**Kick-off: 1.5 kW AC servo motor**

We sell motor-and-drive sets from our web shop to small machine builders and retrofitters. They need a mid-size axis motor that bolts in where a 130 mm frame motor fits now. Plan for 20,000 a year at a works cost of no more than EUR 150.

**Performance**
- 7.16 N m continuous at 2,000 rpm (1.5 kW), 21.5 N m peak, 3,000 rpm maximum. No holding brake.
- Position feedback of 20 bits a turn, absolute within the turn.
- Our 220 V three-phase drive gives 8.3 A continuous and 25 A for seconds.

**Fixed interfaces**
- Mounting: 130 mm square face, pilot 110 h7 x 6 mm, four M8 bolts on a 145 mm circle.
- Shaft end: 22 h6, 55 mm from the mounting face to the tip, 8 x 7 x 40 key, M6 hole in the tip. Hubs of any diameter must run free.
- Customers keep their cables: MIL-DTL-5015 box receptacles, shell 20 with four pins for power and earth, shell 16S for feedback.

**Limits**
- At most 180 mm behind the mounting face and 8.5 kg.
- Only the power connection may rise above the 130 mm square, to at most 125 mm from the shaft's axis.
- 490 N radial at the shaft's tip and 98 N axial. Bearing life of 40,000 hours at rated speed under that load.
- IP65 with plugs mated, 0 to 40 °C, bolted to a metal machine frame, no forced air.

**After the sale**
- Parcels get dropped. A packed motor must survive 0.8 m.
- Returns hurt us. The shaft seal and the feedback unit must be replaceable without disturbing the winding.

Processes and suppliers are open.

**Design reasoning**

## What the brief fixes

Stations are distances behind the mounting face. The duty is 7.16 N m without a fan, and three times that for seconds. The worst shaft load is 490 N at the tip, 55 mm in front of the face. With bearing centres at 14 and 95 mm, the front bearing takes 490 x 150 / 81 = 907 N and the rear one 490 x 69 / 81 = 417 N.

## Torque within 180 mm

The rotor is 70.4 mm over its magnets and the stack is 52 mm long. Rated torque then asks for a shear in the air gap of 7.16 / (2π x 0.0352² x 0.052) = 18 kPa, and the peak for 53 kPa. Magnets can give that in a short motor.

| Choice | Taken | Alternative | Why it loses |
|---|---|---|---|
| Rotor | Surface magnets | Induction cage | At perhaps 8 kPa without a fan it needs 115 mm of stack, so about 226 mm behind the face |
| Winding | One coil round each of 12 teeth | Coils spread over many slots | More copper outside the stack, and costlier insertion; here 104 of a turn's 157 mm lie in the stack |
| Stator | One-piece sheets | Twelve separate teeth | Packs more copper, but twelve pieces must be joined and held true |
| Frame | Extruded housing between two castings | Cast barrel | 1.5° of draft over 82 mm adds 2.1 mm of stock per side to bore away |
| Feedback | Optical unit with its own bearings | Disc straight on the shaft | The rear bearing's 0.02 mm of seat play alone is 295 arcseconds at the 14 mm track |

## Winding and magnets

Twelve slots and ten poles give 60 cogging steps a turn, 6° apart. The magnets stand in two rows turned by 3°, half a step, so the rows' main cogging cancels.

Each tooth carries 32 turns of 1.18 mm wire, with four coils in series per phase. That is 20 m of wire and 0.0172 x 20 / 1.09 = 0.32 ohm. At 8.3 A the copper loses 3 x 8.3² x 0.32 = 66 W cold. I estimate 8.0 N m at 8.3 A and 22.9 N m at 25 A, both still to be tested. At 3,000 rpm, 21.5 N m should take about 217 V of the drive's 220 V.

A 3 mm winding needle must pass between the tooth shoes, so the slots open 4 mm. Between two finished coils it has a lane of 3.5 mm. The magnets are bonded and wrapped in aramid, which leaves a gap of 0.5 mm.

## Getting the heat out

The stack is shrunk into the aluminium housing with 0.2 mm of interference, 0.11 at the worst limits. If the housing warms by 70 K, it outgrows the steel by 120 x 11e-6 x 70 = 0.09 mm. The fit therefore stays tight, and a set screw in a notch backs it up.

## Shaft and bearings

The front bearing is fixed both ways, so heat hardly moves the customer's coupling. The rear one floats on a 90 N wave spring.

A 6305 in front (about 22.5 kN) gives (22,500 / 907)³ million turns, or 127,000 hours at 2,000 rpm. With the 98 N axial load and the spring's 90 N it carries 0.56 x 907 + 2.3 x 188 = 940 N and lasts 114,000. A 6205 (about 14 kN) would give 31,000 hours and miss the target. The rear 6204 (about 12.7 kN) carries less than half the load, 441 N by the same sum, and lasts 199,000.

Nominal bending stress is highest at the keyway's inner end: 490 N x 40 mm / 810 mm³ = 24 MPa. Fatigue governs at the circlip groove: 490 x 60 / 1,340 x 5 for the notch = 110 MPa, or 118 with the peak torque, where C45 endures about 200.

Six M4 screws at 2 N m press the retainer on the front bearing with 15 kN. The shaft's shoulder stands 1 mm in front of the retainer, so a hub of any size runs free.

## Feedback that ignores the shaft's wander

A hub on the shaft's stub carries a glass disc in two preloaded 6801 bearings. The body round them is held by a 0.3 mm spring plate, stiff in rotation and soft in the other directions. The disc is centred to 0.002 mm on the running spindle, or 30 arcseconds. Its finest track has 1,024 periods, each divided by 1,024, which makes 20 bits.

## Keeping water out

O-rings seal the retainer, both ends of the housing and the encoder cover, squeezed by about 22%. The tie screws run outside the sealed bore. Flat gaskets lie under the connector box and both receptacles. The shaft seal runs at 3.9 m/s at top speed, easy for NBR, but its limit is about 100 °C. The lip's temperature must be measured, and the seal made of FKM if it runs hotter.

## Leads in a small box

The phase leads leave through a window just behind the stack. Their slack lets the receptacle be soldered about 50 mm above the box. The earth lead is the longest in the box and comes taut last. The signal wires are folded once, so the cover comes off far enough to reach the plug.

## Materials and processes at 20,000 a year

The EUR 150 aim leads to castings, an extrusion and stampings for the large pieces, with turning only where round fits decide.

| Piece | Material | Process | What it asks of the shape |
|---|---|---|---|
| Front flange, rear shield, connector box, encoder cover | A380 | Die cast, machined | Draft, cored backs, stock only on machined faces |
| Housing | 6063-T6 | Extruded, sawn, bored | One section, with the screw ports and a shallow groove for each hot-surface label in it |
| Retainer, encoder body | 6061-T6 | Turned, milled | Round forms |
| Shaft | C45 | Turned, hardened, ground | Diameters that fall to both ends |
| Encoder hub | Stainless 303 | Turned | Bore and bearing seat in one clamping |
| Stator and rotor sheets | M400-50A | Stamped, bonded | 0.5 mm sheet |
| Balance rings | Brass C260 | Stamped | Holes for weights |
| Tooth insulators | PBT-GF30 V0 | Injection moulded | Draft, hollow caps |
| Spring plate | Stainless 301 | Stamped | Flat, slit |
| Box gasket | NBR | Die cut | Flat |
| Encoder board | FR4 | Etched, reflowed | Round |

Bearings, seal, magnets, receptacles, disc, optics, springs, screws and labels are bought.

## Building and servicing it

1. Wind, connect and impregnate the stator, then drop it into the heated housing.
2. Press the rotor sheets on the shaft, bond and wrap the magnets, balance.
3. Press the shaft through the front bearing in the flange, then fit the circlip and the retainer with its seal.
4. Hold the shaft between centres against the magnets' pull and lower the housing over it on a guided slide. Add the rear shield and tie screws.
5. Fit the earth lug and box, solder the leads, fit the power receptacle.
6. Screw on the finished encoder, plug it in, close the cover, store the commutation angle, stick on the two hot-surface labels, press in the key.

To change the seal, pull the key, remove six screws and jack the retainer off with two M5 screws. With its cover off and its plug pulled, the encoder comes off from behind with one centre screw and two plate screws.

## Check against the brief

- **Rated and peak torque, speed on this drive:** not shown yet and to be tested; on paper the margins are under a tenth. The estimates take the magnets at 80 °C, but the rotor runs hotter than the housing. At a guessed 110 °C they lose about 30 x 0.12 = 3.6% more, which leaves 8.0 x 0.964 = 7.7 N m continuous. At peak, 30 turns on each tooth would leave 20.7 N m, 0.8 short. The 32 turns give about 20.7 x 32 / 30 = 22 N m, still to be measured with the rotor hot. At 3,000 rpm, 21.5 N m would take 203 V with 30 turns and takes about 203 x 32 / 30 = 217 V with 32, which leaves only 3 V. If the tests fall short, the stack must grow, with fewer turns, into the 17 mm of length left.
- **20 bits, absolute:** not shown yet. 1,024 x 1,024 steps make 20 bits, but the interpolator isn't in the model, so resolution and accuracy are to be tested.
- **Mounting, shaft end, receptacles:** met, with a pilot of 109.965 to 110 x 6 mm, holes on 145 mm, a shaft of 21.987 to 22 x 55 mm, and shells 20 and 16S. Whether the customers' cables fit isn't shown yet: the inserts and pin orders of their plugs must still be asked. The limits of pilot and shaft end must be gauged in production.
- **Length:** met, 163 mm of 180.
- **Height:** met, 109.3 mm of 125 from the axis to the top of the power receptacle. Everything else behind the face, bar the box under it, stays inside the square.
- **Mass:** met, estimated at no more than 7.5 kg of 8.5.
- **Shaft loads:** met, 118 MPa at the worst notch against about 200.
- **Bearing life:** met for fatigue at both bearings, 114,000 and 199,000 hours against 40,000; grease life is to be worked out for their running temperature and tested.
- **IP65:** to be tested.
- **0 to 40 °C without a fan:** to be tested. I expect the housing near 90 °C on a large plate. That burns at a touch, and a motor of this size can't avoid it without a fan, so the housing has a hot-surface label on each side and the manual must ask for a guard wherever a hand can reach. The hazard stays open until the buyer agrees to that.
- **0.8 m drop:** to be tested. Box and cover are metal for this reason, but the power receptacle stands exposed, so the packing, not designed yet, must shield it.
- **Replaceable seal and encoder:** met. The commutation angle must be stored again whenever the encoder hub has been off.
- **EUR 150:** not costed, which must be done before release. Die castings, the extrusion, tooth coils and stock bearings serve it.

Three weak spots remain. At the worst limits only 0.02 mm of the stator's interference is left hot, so it must grow if the housing passes 90 °C. The rotor sheets come from their own strip, so the steel in the stator's bore is scrap; stamping them from it must be priced. Most of the encoder's chips aren't drawn here, and their pin numbers and temperature grades must be checked against their data sheets before boards are ordered.

design.py (build123d, millimetres) builds the pieces and their assembly, and ends with product, the parts list, where each made piece names the folder of its shop programs. Its other words: bodies: what moves as one, the first standing still; joins: how the copies of a body hold; joints: a tree, each at 0 in the pose drawn; flexible: thin and springy; cables: drawn only; order: each copy with the way it comes from, and how far; show: about six seconds of the product at work; stands: false if it is held, hung or bolted down; mounted: what a wall, door or bench holds; in_place: wound, tied or threaded where it sits; carries: the load of its use; yearly: how many are made in a year; spec: the ratings, loads, sizes and flows of such a product; drives: what moves each axis; tools: tool points with their payload; tolerances: datums, sizes and fits that matter, by piece. Part 1 of 2:

FILE: design.py
"""AC servo motor, 130 mm flange: 1.5 kW, 7.16 N m at 2,000 rpm, 20-bit encoder, no brake.

Round pieces are built along Z, which points to the rear, with Y up. A station (..._AT) is a distance behind the mounting face.
"""

import math
from functools import cache

from build123d import *


# Shop allowances
DRAFT = 1.5  # on die castings
STOCK = 0.5  # on cast faces that are machined
CAST_R, ROOT_R = 1, 0.5  # in cast corners, and at the roots of ribs and bosses
LEAD_IN = 0.5
EDGE_BREAK = 0.3  # on cut edges that a hand meets
SLIP = 0.03  # a spigot's clearance, on the diameter
PITCH = {2: 0.4, 2.5: 0.45, 3: 0.5, 4: 0.7, 5: 0.8, 6: 1}  # ISO coarse threads
CLEAR = {2.5: 2.9, 3: 3.4, 4: 4.5, 5: 5.5}
CAP_HEAD = {2: (3.8, 1.5), 2.5: (4.5, 2), 3: (5.5, 2.5), 4: (7, 3), 5: (8.5, 4)}  # ISO 4762: head, socket
CORD, GROOVE_W, GROOVE_DEEP, GROOVE_FROM = 1.5, 2, 1.15, 1.5  # O-rings and their grooves
SPIGOT_L = 5
THROUGH_TAP = 9.5  # runs out behind a wall
GASKET_T, GASKET_FITTED = 1, 0.8  # under the receptacles

# Mounting face: 130 frame, pilot 110 h7, four M8 bolts
FRAME, FLANGE_R, FLANGE_T = 130, 8, 11
FLANGE_DRAFT, FLANGE_CHAMFER = 1, 1
BOLT_PCD, BOLT_D = 145, 9
PILOT_D, PILOT_H, PILOT_LIMITS = 110 - 0.02, 6, [-0.015, 0.02]
WEB_AT, RIB_AT, RIB_W = 4.5, 11, 3
LUG_W, LUG_AT = 8, 14
CORING_R, CORING_W, CORING_AT = 50, 4, -2.5  # hollows the pilot from behind
WALL = 3
BOLT_SEAT_D, CORED_LEAD_D = 17, 3.8  # the seat takes an M8 washer
EDGE_WALL, RIM_R, TIE_BOSS_D = 2.5, 60.2, 10

# Retainer and shaft seal
RETAINER_D, RETAINER_AT = 90, 1
BOSS_D, BOSS_H = 70, 1
MOUTH_D, THROAT_D = 53, 49
RETAINER_PCD, RETAINER_SCREWS, COUNTERBORE_D = 80, 6, 8
COUNTERBORE_EDGE = 0.2  # small enough for the countersink to clear the boss
RETAINER_TAP = 8.5  # the screws are tightened to 2 N m, 2.5 kN each
PULLER = 5  # two opposite screw holes are tapped M5, to jack the retainer off its O-ring
CLAMP_GAP = 0.3  # the retainer bears on the outer ring, even on one that is 0.12 narrow
SEAL_D, SEAL_AT, SEAL_BEAD_D = 47, -1, 37
SEAL_W, SEAL_STOP_D = 5, 42
SEAL_GRIP = 0.2  # the rubber's press allowance to DIN 3760

# Bearings: bore, outside, width, inner ring's outside
FRONT_BEARING, FRONT_BEARING_AT = (25, 62, 17, 37), 5.5  # 6305
REAR_BEARING, REAR_BEARING_AT = (20, 47, 14, 28.6), 88  # 6204
SMALL_BEARING = (12, 21, 5, 14.9)  # 6801
FRONT_STOP_AT = FRONT_BEARING_AT + FRONT_BEARING[2]
FRONT_STOP_D, FRONT_STOP_T, FRONT_STOP_R = 55, 4, 0.8  # takes the retainer's 15 kN with 50 MPa through its root
HUB_WALL, HUB_GAP = 4.5, 1  # the front hub's faced end stands this far from the magnets
REAR_SEAT_PLAY = 0.02  # G6: the rear bearing floats, also at 0 C
CREEP_GROOVE_FROM, CREEP_GROOVE_DEEP = 2.5, 1.3  # a lightly squeezed O-ring keeps its outer ring from turning in the warm seat
WAVE = (46.6, 39.2, 0.6, 2.2)  # outside, inside, thickness, fitted height; its free height is 3.9
SMALL_WAVE = (20.6, 18.2, 0.25, 1)  # between the encoder's outer rings; its free height is 1.75
SMALL_SPACER = (SMALL_BEARING[0], 14, SMALL_WAVE[3])  # between their inner rings
WAVE_BITE = 0.15  # each crest stands this far into what it presses
CLIP_T, CLIP_GROOVE_D, CLIP_GROOVE_W = 1.2, 23.9, 1.3  # DIN 471 25 x 1.2

# Housing
ARM_W, ARM_R, RELIEF_R = 86, 6, 8
BODY_END_AT = 99
SHIELD_T = 6
SHIELD_AT = BODY_END_AT - SHIELD_T
HOUSING_L = SHIELD_AT - FLANGE_T
FRONT_BORE, EXTRUDED_BORE = 118, 117
TIE_R, TIE_ANGLE, TIE_L, TIE_TAP, TIE_SPOT_D, TIE_SPOT = 68, 58, 95, 7.7, 11, 0.5
PORT_D = 5.8  # ISO 273 coarse for M5, as the extruded screw ports stray by 0.3 from the turned bores
TIE_WASHER = (5.3, 10, 1)  # ISO 7089
DOWEL_D, DOWEL_L, DOWEL_IN = 5, 10, 4  # stands in a spare screw port
WINDOW_W, WINDOW_L, WINDOW_R, WINDOW_AT, WINDOW_EDGE = 24, 9, 3.5, 80.5, 0.3  # for the phase leads: 5.5 of it lie behind the stack
SEAT_STRIP_W = 50  # stock along the extrusion's top, which is milled flat for the box's gasket
LOCK_AT, EARTH_X, EARTH_AT = 40, 14, 62
LABEL_W, LABEL_T, LABEL_DEEP, LABEL_AT = 25, 0.2, 0.3, 52  # hot-surface labels, in extruded grooves that keep them inside the square
RELIEF_W, RELIEF_DEEP = 2, 0.3  # undercuts at shoulders

# Stator: 12 slots
SLOTS, STATOR_D, STATOR_BORE, SHRINK = 12, 120, 72, 0.2
STATOR_LIMITS = [-0.055, 0.055]  # the smallest sheet stays tight in the warm housing
SHEET, SHEETS, STACK_AT = 0.5, 104, FRONT_STOP_AT + FRONT_STOP_T + HUB_GAP
STACK_L = SHEET * SHEETS
STACK_END_AT = STACK_AT + STACK_L
TOOTH_W, SHOE_BACK, SLOT_FLOOR, SLOT_OPENING, SLOT_R = 10, 38, 52.7, 4, 0.5
NOTCH_W, NOTCH_DEEP = 4.2, 1.5
PEG_R, PEG_D, PEG_L, PEG_HOLE_D = 56, 2.9, 3, 3
PEG_SLOT_L = 3.8  # one peg stands in a hole and the other in a slot, as their moulded distance strays by 0.3
PAPER_T, CUFF = 0.25, 3  # liners and separators stand out of both ends of the stack by the creepage distance
PAPER_L, PAPER_BEND = STACK_L + 2 * CUFF, SLOT_R - PAPER_T / 2
LINER_LIP, SEPARATOR_W, SEPARATOR_TOP, SEPARATOR_FOOT = 7.5, 3, 53.4, 5.6  # lip and foot end this far from the tooth's middle
CAP_R, CAP_WALL, CAP_DRAFT, YOKE_COVER_D = 2, 1.5, 1, 117
CAP_T = CUFF + CAP_R
INNER_CHEEK_T, INNER_CHEEK_W, INNER_CHEEK_H, OUTER_CHEEK_H, WIRE_SLOT_W = 1.3, 16, 8, 10, 2.4
WIRE_D, LAY, PLACES = 1.18, 1.23, 11  # bare wire, its pitch with the enamel, and the places along a tooth
TURNS = [(i, 0) for i in range(9, -1, -1)] + [(i, 1) for i in range(1, 11)] + [(i, 2) for i in range(9, 3, -1)] + [(i, 3) for i in range(5, 11)]  # place along the tooth, layer
# Two finished coils leave a lane of 3.5 at its narrowest for the winder's 3 mm needle. The layers lie square; real wire nests and leaves more
TAIL_R, TAIL_H, TAIL_BEND = 55, 12.5, 1.5
LINK_R, LINK_AT, LANE = TAIL_R - 1.7, STACK_END_AT + TAIL_H + 5.5, 1.6  # the links between the coils run in lanes behind the winding
LACING_D = 0.5
LINK_TIES = [(10, LINK_R, 2), (134, LINK_R + 0.25, 1), (230, LINK_R, 1), (277, LINK_R, 1), (348, LINK_R, 2)]  # angle, radius and front lane, where two long links overlap

# Rotor: 10 poles in two rows
POLES, SKEW = 10, 3
CORE_D, CORE_BORE, KNURL_GRIP = 62, 30, 0.06
POLE_RIB_W, POLE_RIB_H = 1.2, 0.6
MAGNET_T, MAGNET_EDGE, MAGNET_L, BOND, WRAP_T = 4.2, 1.7, 25.9, 0.05, 0.3
RING_D, RING_T, RING_PCD, RING_HOLES, RING_HOLE_D = 52, 2.5, 41, 12, 3

# Shaft: end 22 h6 with a DIN 6885 key and an M6 hole in its tip
SHAFT_D, SHAFT_L, SHOULDER_AT = 22 - 0.006, 55, -8  # a hub on the shoulder stands 1 clear of the retainer
SHAFT_LIMITS = [-0.007, 0.006]  # 22 h6
KEY_W, KEY_H, KEY_L, KEYWAY_DEEP = 8, 7, 40, 4
KEYWAY_W = KEY_W - 0.04  # P9
END_TAP = 22
SHOULDER_R, NOSE_D, NOSE_L, TRACK_D = 0.4, 24.4, 1, 25 - 0.04  # the seal comes over a fitting sleeve onto this lead-in and its track
SEAT_GRIP, SEAT_LIMITS = 0.01, [-0.008, 0.001]  # k5 under the bearings
COLLAR_D, ABUTMENT_D, NECK_D = 35, 26, 14
STUB_D, STUB_AT, STUB_L, STUB_TAP = 8, 110, 13, 7

# Rear shield, from its seat on the housing
DOME_H, DOME_D, SHAFT_HOLE_D = 14, 120, 24
COVER_BORE, COVER_PITCH, COVER_TAP, COVER_BOSS_FROM = 66, 60, 8.5, 2
PLATE_SCREW_R, PLATE_TAP = 26.5, 5.5
COVER_AT = SHIELD_AT + DOME_H
SHIELD_RIM_R = STATOR_D / 2 - WALL + 0.3  # inside the spigot, at the casting's mouth
RIM_TAPE_W, RIM_TAPE_OUT = 10, 2  # insulates the rim from the coils' tails, and stands out past its edge

# Encoder
PLATE_AT, PLATE_T, PLATE_W, PLATE_L, PLATE_HOLE_D = COVER_AT + SPIGOT_L, 0.3, 43, 27, 14
PLATE_EYE_D, PLATE_TAB_R, PLATE_TAB_D, STEM_W = 7, 18, 6, 3
LEAF_W, SLIT_W, SIDE_SLIT_L, CROSS_SLIT_L = 0.8, 1.2, 24.5, 35
ENCODER_AT, ENCODER_D, ENCODER_L = PLATE_AT + PLATE_T, 46, 19
CHANNEL_W, CHANNEL_DEEP = PLATE_L + 3, 1  # across the body's face, so that only the plate's tabs touch it
LIP_H, LIP_D, CUP_D, TAB_TAP = CHANNEL_DEEP + 1, 18.5, 35, 5.5
FLOOR_H = LIP_H + 2 * SMALL_BEARING[2] + SMALL_SPACER[2]
HUB_SEAT_L = ENCODER_AT + FLOOR_H - STUB_AT
HUB_SHOULDER_D, HUB_SHOULDER_L, TABLE_D, TABLE_T, HUB_PILOT_L, HUB_BORE_L = 14.5, 1, 22, 2, 1.2, STUB_L + 1
DISC_H = HUB_SEAT_L + HUB_SHOULDER_L + TABLE_T
HUB_L = DISC_H + HUB_PILOT_L
DISC_D, DISC_BORE, DISC_T, DISC_PLAY = 33, 10, 1, 0.3  # room to centre the disc on the running spindle
TRACK_R, OPTICS_ANGLE = 14, 45
LED_HOLE_D, LED_POCKET_D, LED_POCKET, LED_SLOT, LED_PITCH, LED_LEGS = 3.1, 4, 7.5, CHANNEL_DEEP + 3, 2.5, 1.5
RECEIVER_W, RECEIVER_T, MASK_W, MASK_T = 5, 1.2, 4, 0.5
BOARD_AT, BOARD_T, BOARD_HOLE_D, BOARD_SCREW_R, BOARD_SCREW_ANGLE, BOARD_TAP = ENCODER_AT + ENCODER_L, 1.6, 10, 20, 90, 5.2
BOARD_SCREW_HOLE_D = 2.5  # room to shift the receiver over the tracks
HEADER_PITCH, HEADER_DEEP, HEADER_H, PLUG_H, SIGNAL_HEADER_R, LED_HEADER_R = 1.25, 4.25, 4.05, 7.3, 15, 15  # JST GH

# Encoder cover
LENGTH = 163
COVER_L = LENGTH - COVER_AT
COVER_D, COVER_WALL, COVER_R, COVER_BASE, COVER_BASE_R, COVER_BASE_T, COVER_SEAT_L = 72, 2.5, 4, 74, 7, 5, 6
PAD_W, PAD_H, PAD_HOLE_D, PAD_TAP, SIGNAL_AT = 35, 37.5, 23, 4, 141  # the pad's tapped holes are blind

# Connector box
BOX_W, BOX_L, BOX_H, BOX_R, BOX_AT = 46, 60, 20.5, 4, 58
FOOT_T, BOX_EDGE_R, BOX_CORNER_R = 2.5, 1.2, 2
BOX_GASKET_T, FOOT_H = 2, 1.5  # 0.5 of squeeze; 0.2 is left with the thinnest sheet on a seat that is 0.1 out of flat
BOX_SCREWS = (BOX_W - 2 * BOX_R, BOX_L - 2 * BOX_R)
FOOT_R = BOX_R - 0.5  # a foot round each screw stands on the housing and sets the gasket's squeeze
BOX_TAP, BOX_HOLE_D, POST_D, POST_L, POST_TAP = 5, 30, 6, 9, 5.5

# MIL-DTL-5015 box receptacles MS3102: flange, holes, flange thickness, thread, pitch, barrel height, bore, rear barrel, its length
POWER = dict(flange=38.1, holes=29.4, t=2.5, d=31.75, pitch=25.4 / 18, high=19, bore=27.7, rear=28.6, deep=8, cup=4, pin=2.4, pin_r=6.3, pins=4)  # shell 20
SIGNAL = dict(flange=32.5, holes=24.6, t=2.2, d=25.4, pitch=25.4 / 20, high=14.3, bore=21.3, rear=22.2, deep=7, cup=3, pin=1.6, pin_r=4.6, pins=6)  # shell 16S
BOX_Y = FRAME / 2 + FOOT_H
POWER_Y = BOX_Y + BOX_H + GASKET_FITTED
SIGNAL_Y = PAD_H + GASKET_FITTED
LUG_T, LUG_L, LUG_TUBE = 1.6, 14, 4.2  # earth lug
EARTH_WASHER = (4.6, 7.6, 0.9)  # DIN 127 B
LEAD_D, LINK_D, SIGNAL_WIRE_D, LED_WIRE_D = 2.2, 1.4, 0.9, 0.8  # JST GH contacts grip an insulation of 0.76 to 1
CABLE_BEND = 3.05  # diameters
SLEEVE_W, SLEEVE_GAP, SLEEVE_WALL, SLEEVE_FROM, SLEEVE_ANGLE = 17.5, 2.4, 0.8, 59, 50  # lies flat round the three phase leads, 1.5 clear of the stack
LEAD_AT, LEAD_R, LEAD_Y = WINDOW_AT + (WINDOW_L - SLEEVE_GAP) / 2 - SLEEVE_WALL, 58, FRAME / 2 + 4

UP = (Align.CENTER, Align.CENTER, Align.MIN)
DOWN = (Align.CENTER, Align.CENTER, Align.MAX)
CORNER = FRAME / math.sqrt(2)  # clears the flange's corners


def lean(height, angle=DRAFT):
    return height * math.tan(math.radians(angle))


def polar(radius, angle):
    return radius * math.cos(math.radians(angle)), radius * math.sin(math.radians(angle))


def outline(points, plane=Plane.XY):
    """A polygon; a third number rounds that corner."""
    with BuildSketch(plane) as shape:
        Polygon(*[p[:2] for p in points], align=None)
        for x, y, radius in (p for p in points if len(p) == 3):
            fillet(shape.vertices().sort_by_distance((x, y, 0))[0], radius)
    return shape.sketch


def section(points):
    """Half of a round piece, from points (radius, z)."""
    return outline(points, Plane.XZ)


def groove(diameter, start, width=GROOVE_W, deep=GROOVE_DEEP):
    """The section of a groove in a round face; a negative depth lies in a bore."""
    mouth, floor = diameter / 2 + math.copysign(0.2, deep), diameter / 2 - deep
    return section([(floor, start), (mouth, start), (mouth, start + width), (floor, start + width)])


def drill_depth(d, depth):
    return round(depth + 1.5 * PITCH[d] + 0.1, 1)


def tapped(d, depth, point=140):
    """A blind tapped hole that goes down from z = 0, with its countersink and its drill's point."""
    core, floor, mouth = (d - PITCH[d]) / 2, drill_depth(d, depth), d / 2 + 0.2
    with BuildPart() as hole:
        revolve(section([(0, 0), (mouth, 0), (d / 2, -0.2), (d / 2, -depth), (core, -depth), (core, -floor), (0, -floor - lean(core, 90 - point / 2))]), Axis.Z)
    return hole.part


def facing(z, way):
    """A plane across the axis that looks to the rear (1) or the front (-1), with Y up."""
    return Plane((0, 0, z), x_dir=(way, 0, 0), z_dir=(0, 0, way))


def on_top(height, z, x=0):
    """A plane that looks up, with Y to the rear."""
    return Plane((x, height, z), x_dir=(-1, 0, 0), z_dir=(0, 1, 0))


def cross(width, length, arm_w, arm_l, tip_r, root_r, plane=Plane.XY):
    """A rectangle with its four corners relieved."""
    quarter = [(width / 2, arm_l / 2, tip_r), (arm_w / 2, arm_l / 2, root_r), (arm_w / 2, length / 2, tip_r)]
    half = quarter + [(-x, y, r) for x, y, r in reversed(quarter)]
    return outline(half + [(-x, -y, r) for x, y, r in half], plane)


def bends(corners):
    """The arcs that round a path of (point, radius): start, way in, end, way out, radius."""
    arcs = []
    for (before, _), (corner, radius), (after, _) in zip(corners, corners[1:], corners[2:]):
        way_in, way_out = (corner - before).normalized(), (after - corner).normalized()
        back = lean(radius, way_in.get_angle(way_out) / 2)
        arcs.append((corner - way_in * back, way_in, corner + way_out * back, way_out, radius))
    return arcs


TIE_SCREWS = [polar(TIE_R, TIE_ANGLE + 90 * i) for i in range(4)]
SPARE_PORTS = [(-x, y) for x, y in TIE_SCREWS]
DOWEL = SPARE_PORTS[0]
BOLT_HOLES = [polar(BOLT_PCD / 2, 45 + 90 * i) for i in range(4)]
RETAINER_HOLES = [polar(RETAINER_PCD / 2, 90 + 360 / RETAINER_SCREWS * i) for i in range(RETAINER_SCREWS)]
BOARD_SCREWS = [polar(BOARD_SCREW_R, BOARD_SCREW_ANGLE + 120 * i) for i in range(3)]
OPTICS = polar(TRACK_R, OPTICS_ANGLE)
PULLER_HOLES, PEGS = RETAINER_HOLES[:: RETAINER_SCREWS // 2], [(PEG_R, 0), (-PEG_R, 0)]

# Turned contours (radius, z), each in the direction of its cut
FLANGE_SPIGOT_R, FLANGE_SPIGOT_AT = (FRONT_BORE - SLIP) / 2, FLANGE_T + SPIGOT_L
FLANGE_BACK = [(FLANGE_SPIGOT_R - 2 * WALL, FLANGE_SPIGOT_AT), (FLANGE_SPIGOT_R - LEAD_IN, FLANGE_SPIGOT_AT), (FLANGE_SPIGOT_R, FLANGE_SPIGOT_AT - LEAD_IN), (FLANGE_SPIGOT_R, FLANGE_T), (CORNER, FLANGE_T)]
FLANGE_FACE = [(RETAINER_D / 2 - 2, -PILOT_H), (PILOT_D / 2 - FLANGE_CHAMFER, -PILOT_H), (PILOT_D / 2, FLANGE_CHAMFER - PILOT_H), (PILOT_D / 2, 0), (CORNER, 0)]
RECESS_AT = RETAINER_AT + CLAMP_GAP
FLANGE_BORE = [(RETAINER_D / 2 + 0.3, -PILOT_H), (RETAINER_D / 2, 0.3 - PILOT_H), (RETAINER_D / 2, RECESS_AT), (FRONT_BEARING[1] / 2 + LEAD_IN, RECESS_AT), (FRONT_BEARING[1] / 2, RECESS_AT + 2 * LEAD_IN), (FRONT_BEARING[1] / 2, FRONT_STOP_AT, FRONT_STOP_R), (FRONT_STOP_D / 2 - 1, FRONT_STOP_AT)]

BOSS_AT, RETAINER_R, RETAINER_SPIGOT_R = -PILOT_H - BOSS_H, RETAINER_D / 2 - 0.1, (FRONT_BEARING[1] - SLIP) / 2
RETAINER_GROOVE_AT = FRONT_BEARING_AT - GROOVE_FROM - GROOVE_W
RETAINER_FRONT = [(BOSS_D / 2 - 0.3, BOSS_AT), (BOSS_D / 2, BOSS_AT + 0.3), (BOSS_D / 2, -PILOT_H), (RETAINER_R - 0.3, -PILOT_H), (RETAINER_R, 0.3 - PILOT_H)]
RETAINER_BACK = [(RETAINER_SPIGOT_R - LEAD_IN, FRONT_BEARING_AT), (RETAINER_SPIGOT_R, FRONT_BEARING_AT - LEAD_IN), (RETAINER_SPIGOT_R, RETAINER_AT), (RETAINER_R - LEAD_IN, RETAINER_AT), (RETAINER_R, RETAINER_AT - LEAD_IN)]
RETAINER_BORE = [(MOUTH_D / 2, BOSS_AT), (THROAT_D / 2, SEAL_AT - 1.5), (SEAL_D / 2, SEAL_AT), (SEAL_D / 2, SEAL_AT + SEAL_W), (SEAL_STOP_D / 2, SEAL_AT + SEAL_W), (SEAL_STOP_D / 2, FRONT_BEARING_AT)]

STATOR_STOP = STACK_AT - FLANGE_T
HOUSING_BORE = [(STATOR_D / 2 + LEAD_IN, HOUSING_L), (STATOR_D / 2, HOUSING_L - 2 * LEAD_IN), (STATOR_D / 2, STATOR_STOP), (FRONT_BORE / 2, STATOR_STOP), (FRONT_BORE / 2, 2 * LEAD_IN), (FRONT_BORE / 2 + LEAD_IN, 0)]

SHIELD_SPIGOT_R, COVER_SPIGOT_R = (STATOR_D - SLIP) / 2, (COVER_BORE - SLIP) / 2
HUB_FROM, SPRING_SEAT, SHIELD_SEAT_D = REAR_BEARING_AT - SHIELD_AT, REAR_BEARING_AT + REAR_BEARING[2] + WAVE[3] - SHIELD_AT, REAR_BEARING[1] + REAR_SEAT_PLAY
SHIELD_FRONT = [(REAR_BEARING[1] / 2 - 2, -SPIGOT_L), (SHIELD_SPIGOT_R - LEAD_IN, -SPIGOT_L), (SHIELD_SPIGOT_R, LEAD_IN - SPIGOT_L), (SHIELD_SPIGOT_R, 0), (CORNER, 0)]
SHIELD_BORE = [(SHIELD_SEAT_D / 2 + LEAD_IN, HUB_FROM), (SHIELD_SEAT_D / 2, HUB_FROM + LEAD_IN), (SHIELD_SEAT_D / 2, SPRING_SEAT), (SHAFT_HOLE_D / 2 - 1, SPRING_SEAT)]
SHIELD_BACK = [(PLATE_SCREW_R - 6, DOME_H + SPIGOT_L), (COVER_SPIGOT_R - LEAD_IN, DOME_H + SPIGOT_L), (COVER_SPIGOT_R, DOME_H + SPIGOT_L - LEAD_IN), (COVER_SPIGOT_R, DOME_H), (DOME_D / 2 + 1, DOME_H)]

COVER_SEAT = [(COVER_BORE / 2 + LEAD_IN, 0), (COVER_BORE / 2, 2 * LEAD_IN), (COVER_BORE / 2, COVER_SEAT_L), (COVER_BORE / 2 - 1, COVER_SEAT_L + 1)]

FRONT_SEAT_D, CORE_SEAT_D, REAR_SEAT_D = FRONT_BEARING[0] + SEAT_GRIP, CORE_BORE + KNURL_GRIP, REAR_BEARING[0] + SEAT_GRIP
COLLAR_END_AT, CORE_SEAT_END_AT = STACK_AT - RING_T, STACK_END_AT + RING_T + 1.5
REAR_SEAT_END_AT, SHAFT_END_AT = REAR_BEARING_AT + REAR_BEARING[2] + 1, STUB_AT + STUB_L
STUB_FIT_D = STUB_D - 0.02
SHAFT_FRONT = [(SHAFT_D / 2 - LEAD_IN, -SHAFT_L), (SHAFT_D / 2, LEAD_IN - SHAFT_L), (SHAFT_D / 2, SHOULDER_AT, SHOULDER_R), (NOSE_D / 2, SHOULDER_AT), (TRACK_D / 2, SHOULDER_AT + NOSE_L), (TRACK_D / 2, FRONT_BEARING_AT - CLIP_GROOVE_W),
               (FRONT_SEAT_D / 2, FRONT_BEARING_AT), (FRONT_SEAT_D / 2, FRONT_STOP_AT), (COLLAR_D / 2, FRONT_STOP_AT)]
SHAFT_REAR = [(STUB_FIT_D / 2 - LEAD_IN, SHAFT_END_AT), (STUB_FIT_D / 2, SHAFT_END_AT - LEAD_IN), (STUB_FIT_D / 2, STUB_AT), (NECK_D / 2, STUB_AT), (NECK_D / 2, REAR_SEAT_END_AT),
              (REAR_SEAT_D / 2 - LEAD_IN, REAR_SEAT_END_AT), (REAR_SEAT_D / 2, REAR_SEAT_END_AT - 2 * LEAD_IN), (REAR_SEAT_D / 2, REAR_BEARING_AT), (ABUTMENT_D / 2, REAR_BEARING_AT), (ABUTMENT_D / 2, CORE_SEAT_END_AT),
              (CORE_SEAT_D / 2 - LEAD_IN, CORE_SEAT_END_AT), (CORE_SEAT_D / 2, CORE_SEAT_END_AT - 2 * LEAD_IN), (CORE_SEAT_D / 2, COLLAR_END_AT), (COLLAR_D / 2, COLLAR_END_AT)]
SHAFT_RELIEFS = [(FRONT_SEAT_D, FRONT_STOP_AT - RELIEF_W, RELIEF_W), (CORE_SEAT_D, COLLAR_END_AT, RELIEF_W / 2), (REAR_SEAT_D, REAR_BEARING_AT, RELIEF_W), (STUB_FIT_D, STUB_AT, RELIEF_W)]  # diameter, start, width

HUB_SEAT_D, HUB_PILOT_D, CUP_SEAT_D = SMALL_BEARING[0] - SLIP, DISC_BORE - DISC_PLAY, SMALL_BEARING[1] + SLIP  # the bearings and the disc are bonded
HUB_FRONT = [(HUB_SEAT_D / 2 - 0.3, 0), (HUB_SEAT_D / 2, LEAD_IN), (HUB_SEAT_D / 2, HUB_SEAT_L), (HUB_SHOULDER_D / 2, HUB_SEAT_L), (HUB_SHOULDER_D / 2, DISC_H - TABLE_T), (TABLE_D / 2, DISC_H - TABLE_T)]
HUB_REAR = [(HUB_PILOT_D / 2 - 0.2, HUB_L), (HUB_PILOT_D / 2, HUB_L - 0.2), (HUB_PILOT_D / 2, DISC_H), (TABLE_D / 2, DISC_H)]
HUB_BORE = [(STUB_D / 2 + 0.3, 0), (STUB_D / 2, 0.3), (STUB_D / 2, HUB_BORE_L), (CLEAR[4] / 2, HUB_BORE_L)]
ENCODER_BORE = [(CUP_D / 2, ENCODER_L), (CUP_D / 2, FLOOR_H), (CUP_SEAT_D / 2 + 0.3, FLOOR_H), (CUP_SEAT_D / 2, FLOOR_H - 0.3), (CUP_SEAT_D / 2, LIP_H), (LIP_D / 2, LIP_H), (LIP_D / 2, 0)]


def inside_corners(part):
    """The sharp edges at which two faces close in on the air."""
    faces = {}
    for face in part.faces():
        for edge in face.edges():
            faces.setdefault(edge, []).append(face)
    across = lambda edge: faces[edge][0].normal_at(edge @ 0.5) - faces[edge][-1].normal_at(edge @ 0.5)
    return ShapeList(edge for edge in faces if across(edge).length > 0.4 and all(part.is_inside(edge @ 0.5 + across(edge) * way) for way in (0.03, -0.03)))


def skimmed(contour, z):
    """The stock between a contour and the plane z."""
    return section([*contour, (contour[-1][0], z), (contour[0][0], z)])


def bored(contour):
    """The stock between a contour and the axis."""
    return section([*contour, (0, contour[-1][1]), (0, contour[0][1])])


@cache
def front_flange_casting():
    front, back, rim_end, hub_end = -PILOT_H - STOCK, FLANGE_T + STOCK, FLANGE_SPIGOT_AT + STOCK, FRONT_STOP_AT + FRONT_STOP_T + STOCK
    pilot, recess, seat = PILOT_D / 2 + STOCK, RETAINER_D / 2 - STOCK, FRONT_BEARING[1] / 2 - STOCK
    hub, rim, stop = FRONT_BEARING[1] / 2 + HUB_WALL, FRONT_BORE / 2 - WALL, FRONT_STOP_D / 2
    with BuildPart() as casting:
        with BuildSketch(Plane.XY.offset(back)):
            RectangleRounded(FRAME, FRAME, FLANGE_R)
        extrude(amount=-FLANGE_T - 2 * STOCK, taper=FLANGE_DRAFT)
        with BuildSketch(Plane.XY.offset(back)):  # the plate's back is cored out
            RectangleRounded(FRAME - 2 * EDGE_WALL, FRAME - 2 * EDGE_WALL, FLANGE_R - EDGE_WALL)
        extrude(amount=WEB_AT - back, taper=DRAFT, mode=Mode.SUBTRACT)
        fillet(casting.edges().filter_by_position(Axis.Z, WEB_AT - 0.01, WEB_AT + 0.01), ROOT_R)
        Cylinder(rim + 1, 2 * FRAME, mode=Mode.SUBTRACT)
        revolve(section([
            (recess, front), (pilot, front), (pilot + lean(PILOT_H), -STOCK), (RIM_R + 1, -STOCK), (RIM_R + 1, WEB_AT), (RIM_R + lean(back - WEB_AT), WEB_AT, ROOT_R), (RIM_R, back),
            (FRONT_BORE / 2 + STOCK + lean(SPIGOT_L), back), (FRONT_BORE / 2 + STOCK, rim_end), (rim, rim_end), (rim - lean(rim_end - WEB_AT), WEB_AT, CAST_R),
            (CORING_R + CORING_W / 2, WEB_AT, CAST_R), (CORING_R + CORING_W / 2 - lean(WEB_AT - CORING_AT, 4), CORING_AT, CAST_R), (CORING_R - CORING_W / 2 + lean(WEB_AT - CORING_AT, 4), CORING_AT, CAST_R), (CORING_R - CORING_W / 2, WEB_AT, CAST_R),
            (hub + lean(hub_end - WEB_AT) + 0.25, WEB_AT, CAST_R), (hub + lean(hub_end - LUG_AT - 1), LUG_AT + 1), (hub, hub_end, CAST_R), (stop + lean(FRONT_STOP_T + 2 * STOCK, 5), hub_end), (stop, FRONT_STOP_AT - STOCK),
            (seat - lean(FRONT_STOP_AT - RECESS_AT), FRONT_STOP_AT - STOCK, CAST_R), (seat, RECESS_AT - STOCK), (recess - lean(RECESS_AT + PILOT_H), RECESS_AT - STOCK, CAST_R)]), Axis.Z)
        with BuildSketch(Plane.XY.offset(WEB_AT - 1)):  # lugs for the retainer's screws
            with PolarLocations((hub + RETAINER_PCD / 2) / 2 + 0.5, RETAINER_SCREWS, 90):
                SlotCenterToCenter(RETAINER_PCD / 2 - hub - 1, LUG_W + 2 * lean(LUG_AT - WEB_AT + 1))
        extrude(amount=LUG_AT - WEB_AT + 1, taper=DRAFT)
        fillet(casting.edges(Select.NEW), ROOT_R)
        with BuildSketch(Plane.XY.offset(CORING_AT - 1)):  # ribs from the lugs to the rim
            with PolarLocations(CORING_R, RETAINER_SCREWS, 90):
                Rectangle(PILOT_D - RETAINER_D - 1.5, RIB_W + 2 * lean(WEB_AT - CORING_AT))
        extrude(amount=WEB_AT - CORING_AT + 1, taper=DRAFT)
        with BuildSketch(Plane.XY.offset(WEB_AT - 1)):
            with PolarLocations((RETAINER_PCD / 2 + rim + 1) / 2, RETAINER_SCREWS, 90):
                Rectangle(rim + 1 - RETAINER_PCD / 2, RIB_W - 0.4)
        extrude(amount=RIB_AT - WEB_AT + 1, taper=DRAFT)
        x, y = TIE_SCREWS[0]
        with BuildSketch(Plane.XY.offset(WEB_AT)), PolarLocations(0, 4), Locations((x, y), (-x, y)):  # bosses for the tie screws and the dowel, tied to the wall
            Circle(TIE_BOSS_D / 2)
            Rectangle(TIE_BOSS_D, FRAME / 2 - 1 - y, align=(Align.CENTER, Align.MIN))
        extrude(amount=back - WEB_AT, taper=2 * DRAFT)
        with BuildSketch(Plane.XY.offset(WEB_AT)), PolarLocations(0, 2, 0, 2 * (90 - TIE_ANGLE), endpoint=True), PolarLocations(RIM_R - 1, 4, TIE_ANGLE):  # and to the rim
            Rectangle(TIE_R - RIM_R - 1, RIB_W, align=(Align.MIN, Align.CENTER))
        extrude(amount=back - WEB_AT, taper=2 * DRAFT)
        with BuildSketch(Plane.XY.offset(WEB_AT)), PolarLocations(BOLT_PCD / 2, 4, 45):  # seats for the bolts' heads
            Circle(BOLT_SEAT_D / 2)
        extrude(amount=back - WEB_AT, taper=2 * DRAFT)
        with BuildSketch(Plane.XY.offset(WEB_AT)), PolarLocations(BOLT_PCD / 2, 4, 45):
            Rectangle(BOLT_PCD - FRONT_BORE + 1, RIB_W + 0.5)
        extrude(amount=back - WEB_AT, taper=2 * DRAFT)
        with BuildSketch(Plane.XY.offset(back)), PolarLocations(BOLT_PCD / 2, 4, 45):  # cored bolt holes
            Circle(BOLT_D / 2 - STOCK)
        extrude(amount=-FLANGE_T - 2 * STOCK, taper=2 * DRAFT, mode=Mode.SUBTRACT)
        with BuildSketch(Plane.XY.offset(back)), Locations(*TIE_SCREWS, *SPARE_PORTS):  # leads for the drills
            Circle(CORED_LEAD_D / 2)
        extrude(amount=WEB_AT - back, taper=2 * DRAFT, mode=Mode.SUBTRACT)
    return casting.part


def make_front_flange():
    with BuildPart() as flange:
        add(front_flange_casting())
        split(bisect_by=Plane.XY.offset(FRONT_STOP_AT + FRONT_STOP_T), keep=Keep.BOTTOM)
        revolve(skimmed(FLANGE_BACK, FLANGE_SPIGOT_AT + 1), Axis.Z, mode=Mode.SUBTRACT)
        revolve(groove(2 * FLANGE_SPIGOT_R, FLANGE_T + GROOVE_FROM), Axis.Z, mode=Mode.SUBTRACT)
        revolve(skimmed(FLANGE_FACE, -PILOT_H - 1), Axis.Z, mode=Mode.SUBTRACT)
        revolve(bored(FLANGE_BORE), Axis.Z, mode=Mode.SUBTRACT)
        mounting_face = flange.faces().filter_by(Plane.XY).filter_by_position(Axis.Z, -0.01, 0.01).sort_by(SortBy.AREA)[-1]
        chamfer(mounting_face.outer_wire().edges(), FLANGE_CHAMFER)
        housing_seat = flange.faces().filter_by(Plane.XY).filter_by_position(Axis.Z, FLANGE_T - 0.01, FLANGE_T + 0.01).sort_by(SortBy.AREA)[-1]
        chamfer(housing_seat.outer_wire().edges(), EDGE_BREAK)
        with Locations(facing(0, -1), facing(FLANGE_T, 1)), Locations(*BOLT_HOLES):
            CounterSinkHole(BOLT_D / 2, BOLT_D / 2 + EDGE_BREAK, FLANGE_T, counter_sink_angle=90)
        with Locations(facing(RECESS_AT, -1)), Locations(*RETAINER_HOLES):
            add(tapped(4, RETAINER_TAP), mode=Mode.SUBTRACT)
        with Locations(facing(FLANGE_T, 1)):
            with Locations(*TIE_SCREWS):
                add(tapped(5, TIE_TAP, point=180), mode=Mode.SUBTRACT)
            with Locations(DOWEL):
                add(dowel_hole(), mode=Mode.SUBTRACT)
    return flange.part


def dowel_hole():
    """Reamed for the dowel, going down from z = 0."""
    r = DOWEL_D / 2
    with BuildPart() as hole:
        revolve(section([(0, 0), (r + 0.3, 0), (r, -0.3), (r, -DOWEL_IN), (r - 0.1, -DOWEL_IN), (r - 0.1, -DOWEL_IN - 0.6), (0, -DOWEL_IN - 0.6)]), Axis.Z)
    return hole.part


def make_retainer():
    with BuildPart() as retainer:
        revolve(section([*RETAINER_FRONT, *RETAINER_BACK[::-1], *RETAINER_BORE[::-1]]), Axis.Z)
        revolve(groove(2 * RETAINER_SPIGOT_R, RETAINER_GROOVE_AT), Axis.Z, mode=Mode.SUBTRACT)
        with Locations(facing(-PILOT_H, -1)), Locations(*RETAINER_HOLES):
            CounterBoreHole(CLEAR[4] / 2, COUNTERBORE_D / 2, 4, depth=PILOT_H + RETAINER_AT)
        rim_face = retainer.faces().filter_by(Plane.XY).sort_by_distance((RETAINER_PCD / 2, 0, -PILOT_H))[0]
        chamfer(rim_face.edges().filter_by(lambda e: e.radius < COUNTERBORE_D), COUNTERBORE_EDGE)
        with Locations(*PULLER_HOLES):
            Hole(PULLER / 2)
    return retainer.part


def housing_profile():
    with BuildSketch() as profile:
        add(cross(FRAME, FRAME, ARM_W, ARM_W, ARM_R, RELIEF_R))
        Rectangle(SEAT_STRIP_W, FRAME / 2 + STOCK, align=(Align.CENTER, Align.MIN))
        Circle(EXTRUDED_BORE / 2, mode=Mode.SUBTRACT)
        with Locations(*TIE_SCREWS, *SPARE_PORTS):
            Circle(PORT_D / 2, mode=Mode.SUBTRACT)
        with Locations((FRAME / 2, 0), (-FRAME / 2, 0)):  # grooves for the labels
            Rectangle(2 * LABEL_DEEP, LABEL_W + 2, mode=Mode.SUBTRACT)
    return profile.sketch


def make_housing():
    with BuildPart() as housing:
        extrude(housing_profile(), HOUSING_L, dir=(0, 0, 1))
        revolve(bored(HOUSING_BORE), Axis.Z, mode=Mode.SUBTRACT)
        split(bisect_by=on_top(FRAME / 2, 0), keep=Keep.BOTTOM)
        with BuildSketch(on_top(FRAME / 2, WINDOW_AT - FLANGE_T)):
            RectangleRounded(WINDOW_W, WINDOW_L, WINDOW_R)
        extrude(amount=-10, mode=Mode.SUBTRACT)
        chamfer(housing.faces().sort_by(Axis.Y)[-1].inner_wires()[0].edges(), WINDOW_EDGE)
        with Locations(on_top(FRAME / 2, BOX_AT - FLANGE_T)), GridLocations(*BOX_SCREWS, 2, 2):
            add(tapped(3, BOX_TAP), mode=Mode.SUBTRACT)
        with Locations(on_top(FRAME / 2, LOCK_AT - FLANGE_T), on_top(FRAME / 2, EARTH_AT - FLANGE_T, EARTH_X)):
            add(tapped(4, THROUGH_TAP), mode=Mode.SUBTRACT)
    return housing.part


@cache
def rear_shield_casting():
    front, back, ring_end, floor = -SPIGOT_L - STOCK, DOME_H + STOCK, DOME_H + SPIGOT_L + STOCK, SPRING_SEAT
    seat, hub, rim, ring = REAR_BEARING[1] / 2 - STOCK, REAR_BEARING[1] / 2 + HUB_WALL, STATOR_D / 2 - WALL, COVER_BORE / 2 - WALL
    with BuildPart() as casting:
        extrude(cross(FRAME, FRAME, ARM_W, ARM_W, ARM_R, RELIEF_R, Plane.XY.offset(-STOCK)), SHIELD_T + STOCK, taper=DRAFT)
        Cylinder(rim + 1, 2 * FRAME, mode=Mode.SUBTRACT)
        revolve(section([
            (SHIELD_RIM_R, front), (STATOR_D / 2 + STOCK, front), (STATOR_D / 2 + STOCK + lean(SPIGOT_L), -STOCK), (rim + 2, -STOCK), (rim + 2, SHIELD_T), (DOME_D / 2, SHIELD_T), (DOME_D / 2 - lean(back - SHIELD_T), back, WALL),
            (COVER_BORE / 2 + STOCK + lean(SPIGOT_L), back), (COVER_BORE / 2 + STOCK, ring_end), (ring, ring_end), (ring - lean(SPIGOT_L + STOCK, 3), DOME_H, CAST_R),
            (SHAFT_HOLE_D / 2, DOME_H), (SHAFT_HOLE_D / 2 + lean(WALL, 5), floor - STOCK), (seat - lean(floor - HUB_FROM), floor - STOCK, CAST_R), (seat, front),
            (hub, front), (hub + lean(floor - front), floor, CAST_R), (SHIELD_RIM_R - lean(floor - front), floor, CAST_R)]), Axis.Z)
        with BuildSketch(Plane.XY.offset(floor + 1)):  # bosses for the cover's screws
            with GridLocations(COVER_PITCH, COVER_PITCH, 2, 2):
                Circle(LUG_W / 2 + lean(floor - COVER_BOSS_FROM, 3))
        extrude(amount=COVER_BOSS_FROM - floor - 1, taper=3)
        with BuildSketch(Plane.XY.offset(floor + 1)):  # ribs from the hub to the bosses
            with PolarLocations((hub + COVER_PITCH / math.sqrt(2) - 1) / 2, 4, 45):
                Rectangle(COVER_PITCH / math.sqrt(2) - hub + 1, RIB_W)
        extrude(amount=COVER_BOSS_FROM + 2 - floor - 1, taper=DRAFT)
        with BuildSketch(Plane.XY.offset(DOME_H - 1)):  # lugs for the spring plate
            with PolarLocations(PLATE_SCREW_R + 1, 2):
                SlotCenterToCenter(2, PLATE_EYE_D + 0.5)
        extrude(amount=ring_end - DOME_H + 1, taper=DRAFT)
        fillet(inside_corners(casting.part), ROOT_R)
    return casting.part


def make_rear_shield():
    with BuildPart() as shield:
        add(rear_shield_casting())
        revolve(skimmed(SHIELD_FRONT, -SPIGOT_L - 1), Axis.Z, mode=Mode.SUBTRACT)
        revolve(groove(2 * SHIELD_SPIGOT_R, -GROOVE_FROM - GROOVE_W), Axis.Z, mode=Mode.SUBTRACT)
        revolve(bored(SHIELD_BORE), Axis.Z, mode=Mode.SUBTRACT)
        revolve(groove(SHIELD_SEAT_D, HUB_FROM + CREEP_GROOVE_FROM, deep=-CREEP_GROOVE_DEEP), Axis.Z, mode=Mode.SUBTRACT)
        revolve(skimmed(SHIELD_BACK, DOME_H + SPIGOT_L + 1), Axis.Z, mode=Mode.SUBTRACT)
        revolve(groove(2 * COVER_SPIGOT_R, DOME_H + GROOVE_FROM), Axis.Z, mode=Mode.SUBTRACT)
        with Locations(facing(SHIELD_T, 1)), Locations(*TIE_SCREWS):
            CounterBoreHole(CLEAR[5] / 2, TIE_SPOT_D / 2, TIE_SPOT, depth=SHIELD_T)
        with Locations(facing(DOME_H, 1)), GridLocations(COVER_PITCH, COVER_PITCH, 2, 2):
            add(tapped(4, COVER_TAP), mode=Mode.SUBTRACT)
        with Locations(facing(DOME_H + SPIGOT_L, 1)), PolarLocations(PLATE_SCREW_R, 2):
            add(tapped(3, PLATE_TAP), mode=Mode.SUBTRACT)
        with Locations(facing(0, -1)), Locations((-DOWEL[0], DOWEL[1])):
            add(dowel_hole(), mode=Mode.SUBTRACT)
    return shield.part


def box_wall(inset, tip_r, root_r):
    """The sizes of the box's wall, which steps round the four screws."""
    return BOX_W - 2 * inset, BOX_L - 2 * inset, BOX_W - 4 * BOX_R - 2 * inset, BOX_L - 4 * BOX_R - 2 * inset, tip_r, root_r


BOX_OPENING = box_wall(WALL, 1.5 * CAST_R, BOX_R + CAST_R)


def between_feet(foot_r):
    return cross(BOX_W + 4, BOX_L + 4, BOX_SCREWS[0] - 2 * foot_r, BOX_SCREWS[1] - 2 * foot_r, 1, foot_r)


@cache
def connector_box_casting():
    bottom, ceiling = -STOCK, BOX_H - WALL
    with BuildPart() as casting:
        with BuildSketch(Plane.XY.offset(bottom)):
            RectangleRounded(BOX_W, BOX_L, BOX_R)
        extrude(amount=FOOT_T - bottom, taper=DRAFT)
        with BuildSketch(Plane.XY.offset(bottom)):  # the four feet
            RectangleRounded(BOX_W, BOX_L, BOX_R)
            add(between_feet(FOOT_R + STOCK), mode=Mode.SUBTRACT)
        extrude(amount=-FOOT_H)
        loft([cross(*box_wall(0.2 + lean(z, FLANGE_DRAFT), BOX_CORNER_R, BOX_R), Plane.XY.offset(z)) for z in (0, BOX_H)], ruled=True)
        fillet(casting.faces().sort_by(Axis.Z)[-1].edges(), BOX_EDGE_R)
        loft([cross(*box_wall(WALL + lean(z), *BOX_OPENING[4:]), Plane.XY.offset(z)) for z in (bottom, ceiling)], ruled=True, mode=Mode.SUBTRACT)
        with BuildSketch(Plane.XY.offset(ceiling + 1)):  # posts for the receptacle's screws, tied to the wall
            with GridLocations(POWER["holes"], POWER["holes"], 2, 2):
                Circle(POST_D / 2)
            with GridLocations(POWER["holes"] + 1, POWER["holes"] + POST_D + 1, 2, 2):
                Rectangle(RIB_W + 0.5, POST_D + 0.5)
        extrude(amount=BOX_H - POST_L - ceiling - 1, taper=DRAFT)
        fillet(inside_corners(casting.part).filter_by_position(Axis.Z, FOOT_T + 1, BOX_H), ROOT_R)
        with BuildSketch(Plane.XY.offset(ceiling)):
            Circle(BOX_HOLE_D / 2)
        extrude(amount=WALL, taper=2 * DRAFT, mode=Mode.SUBTRACT)
    return casting.part


def make_connector_box():
    with BuildPart() as box:
        add(connector_box_casting())
        split(bisect_by=Plane.XY.offset(-FOOT_H))
        extrude(between_feet(FOOT_R), FOOT_H, dir=(0, 0, -1), mode=Mode.SUBTRACT)
        with GridLocations(*BOX_SCREWS, 2, 2):
            Hole(CLEAR[3] / 2)
        with Locations(Plane.XY.offset(BOX_H)), GridLocations(POWER["holes"], POWER["holes"], 2, 2):
            add(tapped(2.5, POST_TAP), mode=Mode.SUBTRACT)
    return box.part


def make_box_gasket():
    with BuildPart() as gasket:
        with BuildSketch():
            add(cross(*box_wall(0, BOX_CORNER_R, BOX_R)))
            add(cross(*BOX_OPENING), mode=Mode.SUBTRACT)
        extrude(amount=BOX_GASKET_T)
    return gasket.part


@cache
def encoder_cover_casting():
    outer, inner, pad = COVER_D / 2, COVER_BORE / 2 - STOCK, PAD_H + STOCK + lean(COVER_L, FLANGE_DRAFT)
    with BuildPart() as casting:
        with BuildSketch(Plane.XY.offset(-STOCK)):
            RectangleRounded(COVER_BASE, COVER_BASE, COVER_BASE_R)
        extrude(amount=COVER_BASE_T + STOCK, taper=DRAFT)
        revolve(section([(0, 0), (outer, 0), (outer - lean(COVER_L, FLANGE_DRAFT), COVER_L, COVER_R), (0, COVER_L)]), Axis.Z)
        with BuildSketch(Plane.XY.offset(-STOCK)):  # the pad for the signal receptacle
            with Locations((0, pad)):
                RectangleRounded(PAD_W + 2 * lean(COVER_L, FLANGE_DRAFT), PAD_W / 2, 1.5, align=(Align.CENTER, Align.MAX))
        extrude(amount=COVER_L - COVER_R + STOCK, taper=FLANGE_DRAFT)
        fillet(inside_corners(casting.part).filter_by_position(Axis.Z, 0, COVER_L - COVER_R - 1), ROOT_R)
        revolve(section([(0, -STOCK), (inner, -STOCK), (inner - lean(COVER_L, FLANGE_DRAFT), COVER_L - COVER_WALL, COVER_R - COVER_WALL), (0, COVER_L - COVER_WALL)]), Axis.Z, mode=Mode.SUBTRACT)
    return casting.part


def make_encoder_cover():
    with BuildPart() as cover:
        add(encoder_cover_casting())
        split(bisect_by=Plane.XY)
        split(bisect_by=on_top(PAD_H, 0), keep=Keep.BOTTOM)
        revolve(bored(COVER_SEAT), Axis.Z, mode=Mode.SUBTRACT)
        with GridLocations(COVER_PITCH, COVER_PITCH, 2, 2):
            Hole(CLEAR[4] / 2)
        with Locations(on_top(PAD_H, SIGNAL_AT - COVER_AT)):
            Hole(PAD_HOLE_D / 2, 10)
            with GridLocations(SIGNAL["holes"], SIGNAL["holes"], 2, 2):
                add(tapped(2.5, PAD_TAP), mode=Mode.SUBTRACT)
    return cover.part


def slot_outline(angle):
    """The slot between the tooth at this angle and the next: (x, y, corner radius)."""
    half = math.radians(180 / SLOTS)
    side = lambda u: (u, (u * math.sin(half) - SLOT_OPENING / 2) / math.cos(half))
    near = [(*side(STATOR_BORE / 2 - 4), SLOT_R), (*side(SHOE_BACK), SLOT_R), (SHOE_BACK, TOOTH_W / 2, SLOT_R), (SLOT_FLOOR, TOOTH_W / 2, SLOT_R)]
    turned = lambda x, y, r, a: (*polar(math.hypot(x, y), math.degrees(math.atan2(y, x)) + a), r)
    far = [turned(x, -y, r, angle + 360 / SLOTS) for x, y, r in reversed(near)]
    return [turned(*p, angle) for p in [*near, (SLOT_FLOOR, SLOT_FLOOR * math.tan(half), SLOT_R)]] + far

NOTCH = [(x * NOTCH_W / 2, STATOR_D / 2 + y, SLOT_R) for x, y in ((-1, -NOTCH_DEEP), (1, -NOTCH_DEEP), (1, 2), (-1, 2))]


def make_stator_lamination():
    with BuildPart() as lamination:
        with BuildSketch():
            Circle((STATOR_D + SHRINK) / 2)
            Circle(STATOR_BORE / 2, mode=Mode.SUBTRACT)
            with PolarLocations(0, SLOTS):
                add(outline(slot_outline(0)), mode=Mode.SUBTRACT)
            add(outline(NOTCH), mode=Mode.SUBTRACT)  # takes the set screw's tip
            with Locations(PEGS[0]):
                Circle(PEG_HOLE_D / 2, mode=Mode.SUBTRACT)
            with Locations(PEGS[1]):
                SlotOverall(PEG_SLOT_L, PEG_HOLE_D, mode=Mode.SUBTRACT)
        extrude(amount=SHEET)
    return lamination.part


def make_tooth_insulator():
    """A ring on the stack's end at z = 0: it covers the yoke, and gives each tooth a hollow cap between two cheeks."""
    inner, outer, flank, top = SHOE_BACK - INNER_CHEEK_T, SLOT_FLOOR + CAP_WALL, TOOTH_W / 2, TOOTH_W / 2 - lean(CAP_T, CAP_DRAFT)
    with BuildPart() as one_tooth:
        with BuildSketch(), Locations((inner, 0)):
            Rectangle(INNER_CHEEK_T, INNER_CHEEK_W, align=(Align.MIN, Align.CENTER))
        extrude(amount=INNER_CHEEK_H, taper=CAP_DRAFT)
        extrude(outline([(-flank, 0), (flank, 0), (top, CAP_T, CAP_R), (-top, CAP_T, CAP_R)], Plane.YZ.offset(SHOE_BACK - LEAD_IN)), SLOT_FLOOR - SHOE_BACK + 2 * LEAD_IN, dir=(1, 0, 0))
        with BuildSketch(), Locations(((SHOE_BACK + SLOT_FLOOR) / 2, 0)):
            RectangleRounded(SLOT_FLOOR - SHOE_BACK - 1, TOOTH_W - 2 * CAP_WALL, CAST_R)
        extrude(amount=CAP_T - CAP_WALL, taper=2 * CAP_DRAFT, mode=Mode.SUBTRACT)
        fillet(inside_corners(one_tooth.part), ROOT_R)
    with BuildPart() as insulator:
        Cylinder(YOKE_COVER_D / 2, CAP_WALL, align=UP)
        with BuildSketch():
            RegularPolygon(outer, SLOTS, major_radius=False, rotation=180 / SLOTS)
        extrude(amount=OUTER_CHEEK_H, taper=CAP_DRAFT)
        fillet(inside_corners(insulator.part), ROOT_R)
        with BuildSketch():
            RegularPolygon(SLOT_FLOOR, SLOTS, major_radius=False, rotation=180 / SLOTS)
        extrude(amount=OUTER_CHEEK_H, taper=-CAP_DRAFT, mode=Mode.SUBTRACT)
        with BuildSketch(Plane.XY.offset(CAP_T)), PolarLocations(SLOT_FLOOR, SLOTS):  # the way in for each coil's wire
            Rectangle(4 * CAP_WALL, WIRE_SLOT_W)
        extrude(amount=OUTER_CHEEK_H, taper=-4 * CAP_DRAFT, mode=Mode.SUBTRACT)
        with PolarLocations(0, SLOTS):
            add(one_tooth.part)
        with Locations(*PEGS):
            Cylinder(PEG_D / 2, PEG_L, align=DOWN)
        chamfer(insulator.edges().group_by(Axis.Z)[0], LEAD_IN)
    return insulator.part


def across_slot(points):
    """A path from points (along, across) of the tooth on X, and on through their mirror images at the next tooth; the slot's middle becomes X."""
    near = [Vector(p).rotate(Axis.Z, -180 / SLOTS) for p in points]
    return near + [Vector(p.X, -p.Y) for p in reversed(near) if abs(p.Y) > 0.001]


def beside_middle(along, distance):
    """The point that lies so far along the tooth, and at this distance from the slot's middle."""
    return along, lean(along, 180 / SLOTS) - distance / math.cos(math.pi / SLOTS)


# The middle of the paper, from edge to edge
LINER_PATH = across_slot([(SHOE_BACK + PAPER_T / 2, LINER_LIP), (SHOE_BACK + PAPER_T / 2, (TOOTH_W + PAPER_T) / 2), (SLOT_FLOOR - PAPER_T / 2, (TOOTH_W + PAPER_T) / 2), beside_middle(SLOT_FLOOR - PAPER_T / 2, 0)])
SEPARATOR_PATH = across_slot([(SHOE_BACK + 1.5 * PAPER_T, SEPARATOR_FOOT), beside_middle(SHOE_BACK + 1.5 * PAPER_T, SEPARATOR_W / 2), Vector(SEPARATOR_TOP, -SEPARATOR_W / 2).rotate(Axis.Z, 180 / SLOTS)])


def folded_paper(path):
    with BuildPart() as paper:
        with BuildSketch():
            with BuildLine():
                FilletPolyline(*path, radius=PAPER_BEND)
            trace(line_width=PAPER_T)
        extrude(amount=PAPER_L, dir=(0, 0, 1))
    return paper.part


def make_slot_liner():
    """Lines the whole slot in one piece: shoes, flanks and floor."""
    return folded_paper(LINER_PATH)


def make_phase_separator():
    """Stands between the two coils of a slot; its feet overlap the liner's lips."""
    return folded_paper(SEPARATOR_PATH)


def coil_path():
    """The wire's corners (point, bend radius) about a tooth that points along X, with the stack's middle at z = 0."""
    along = lambda place: SLOT_FLOOR - PAPER_T - LAY * (PLACES - place - 0.5)
    flank = lambda layer: TOOTH_W / 2 + PAPER_T + LAY * (layer + 0.5)
    radius = lambda layer: CAP_R + LAY * (layer + 0.5)
    end = lambda layer: PAPER_L / 2 + radius(layer)
    tip, last = STACK_L / 2 + TAIL_H, TURNS[0][0] + 1
    path = [((TAIL_R, 0, tip), 0), ((TAIL_R, 0, end(0)), TAIL_BEND), ((along(last), 0, end(0)), TAIL_BEND)]
    for (place, layer), following in zip(TURNS, [*TURNS[1:], None]):  # the wire steps along on one flank, and climbs on the other
        path += [((along(last), flank(layer), end(layer)), radius(layer)), ((along(place), flank(layer), -end(layer)), radius(layer)), ((along(place), -flank(layer), -end(layer)), radius(layer))]
        path += [((along(place), -flank(following[1]), end(following[1])), radius(following[1])) if following else ((along(place), -flank(layer), tip), 0)]
        last = place
    return [(Vector(point), r) for point, r in path]


def make_coil():
    corners = coil_path()
    at, edges = corners[0][0], []
    for start, way_in, end, _, _ in bends(corners):
        edges += [Edge.make_line(at, start), Edge.make_tangent_arc(start, way_in, end)]
        at = end
    with BuildPart() as coil:
        with BuildSketch(Plane(corners[0][0], z_dir=(0, 0, -1))):
            Circle(WIRE_D / 2)
        sweep(path=Wire([*edges, Edge.make_line(at, corners[-1][0])]))
    return coil.part


def make_shaft():
    with BuildPart() as shaft:
        revolve(section([(0, -SHAFT_L), *SHAFT_FRONT, *SHAFT_REAR[::-1], (0, SHAFT_END_AT)]), Axis.Z)
        revolve(groove(FRONT_SEAT_D, FRONT_BEARING_AT - CLIP_GROOVE_W, CLIP_GROOVE_W, (FRONT_SEAT_D - CLIP_GROOVE_D) / 2), Axis.Z, mode=Mode.SUBTRACT)
        for diameter, start, width in SHAFT_RELIEFS:
            revolve(groove(diameter, start, width, RELIEF_DEEP), Axis.Z, mode=Mode.SUBTRACT)
        with BuildSketch(on_top(SHAFT_D / 2, -SHAFT_L)):  # the keyway runs out at the tip
            SlotOverall(2 * KEY_L, KEYWAY_W, rotation=90)
        extrude(amount=-KEYWAY_DEEP, mode=Mode.SUBTRACT)
        with Locations(facing(-SHAFT_L, -1)):
            add(tapped(6, END_TAP), mode=Mode.SUBTRACT)
        with Locations(facing(SHAFT_END_AT, 1)):
            add(tapped(4, STUB_TAP), mode=Mode.SUBTRACT)
    return shaft.part


def make_rotor_lamination():
    with BuildPart() as lamination:
        with BuildSketch() as flat:
            Circle(CORE_D / 2)
            with PolarLocations(CORE_D / 2, POLES, 180 / POLES):  # ribs that place the magnets
                Rectangle(2 * POLE_RIB_H, POLE_RIB_W)
            fillet(flat.vertices().filter_by(lambda v: abs(v.Y) > 0.01), SHEET / 2)
            Circle(CORE_BORE / 2, mode=Mode.SUBTRACT)
        extrude(amount=SHEET)
    return lamination.part


def make_balance_ring():
    with BuildPart() as ring:
        with BuildSketch():
            Circle(RING_D / 2)
            Circle(CORE_BORE / 2, mode=Mode.SUBTRACT)
            with PolarLocations(RING_PCD / 2, RING_HOLES):  # for balance weights
                Circle(RING_HOLE_D / 2, mode=Mode.SUBTRACT)
        extrude(amount=RING_T)
    return ring.part


def make_encoder_hub():
    with BuildPart() as hub:
        revolve(section([*HUB_FRONT, *HUB_REAR[::-1], (CLEAR[4] / 2, HUB_L), *HUB_BORE[::-1]]), Axis.Z)
    return hub.part
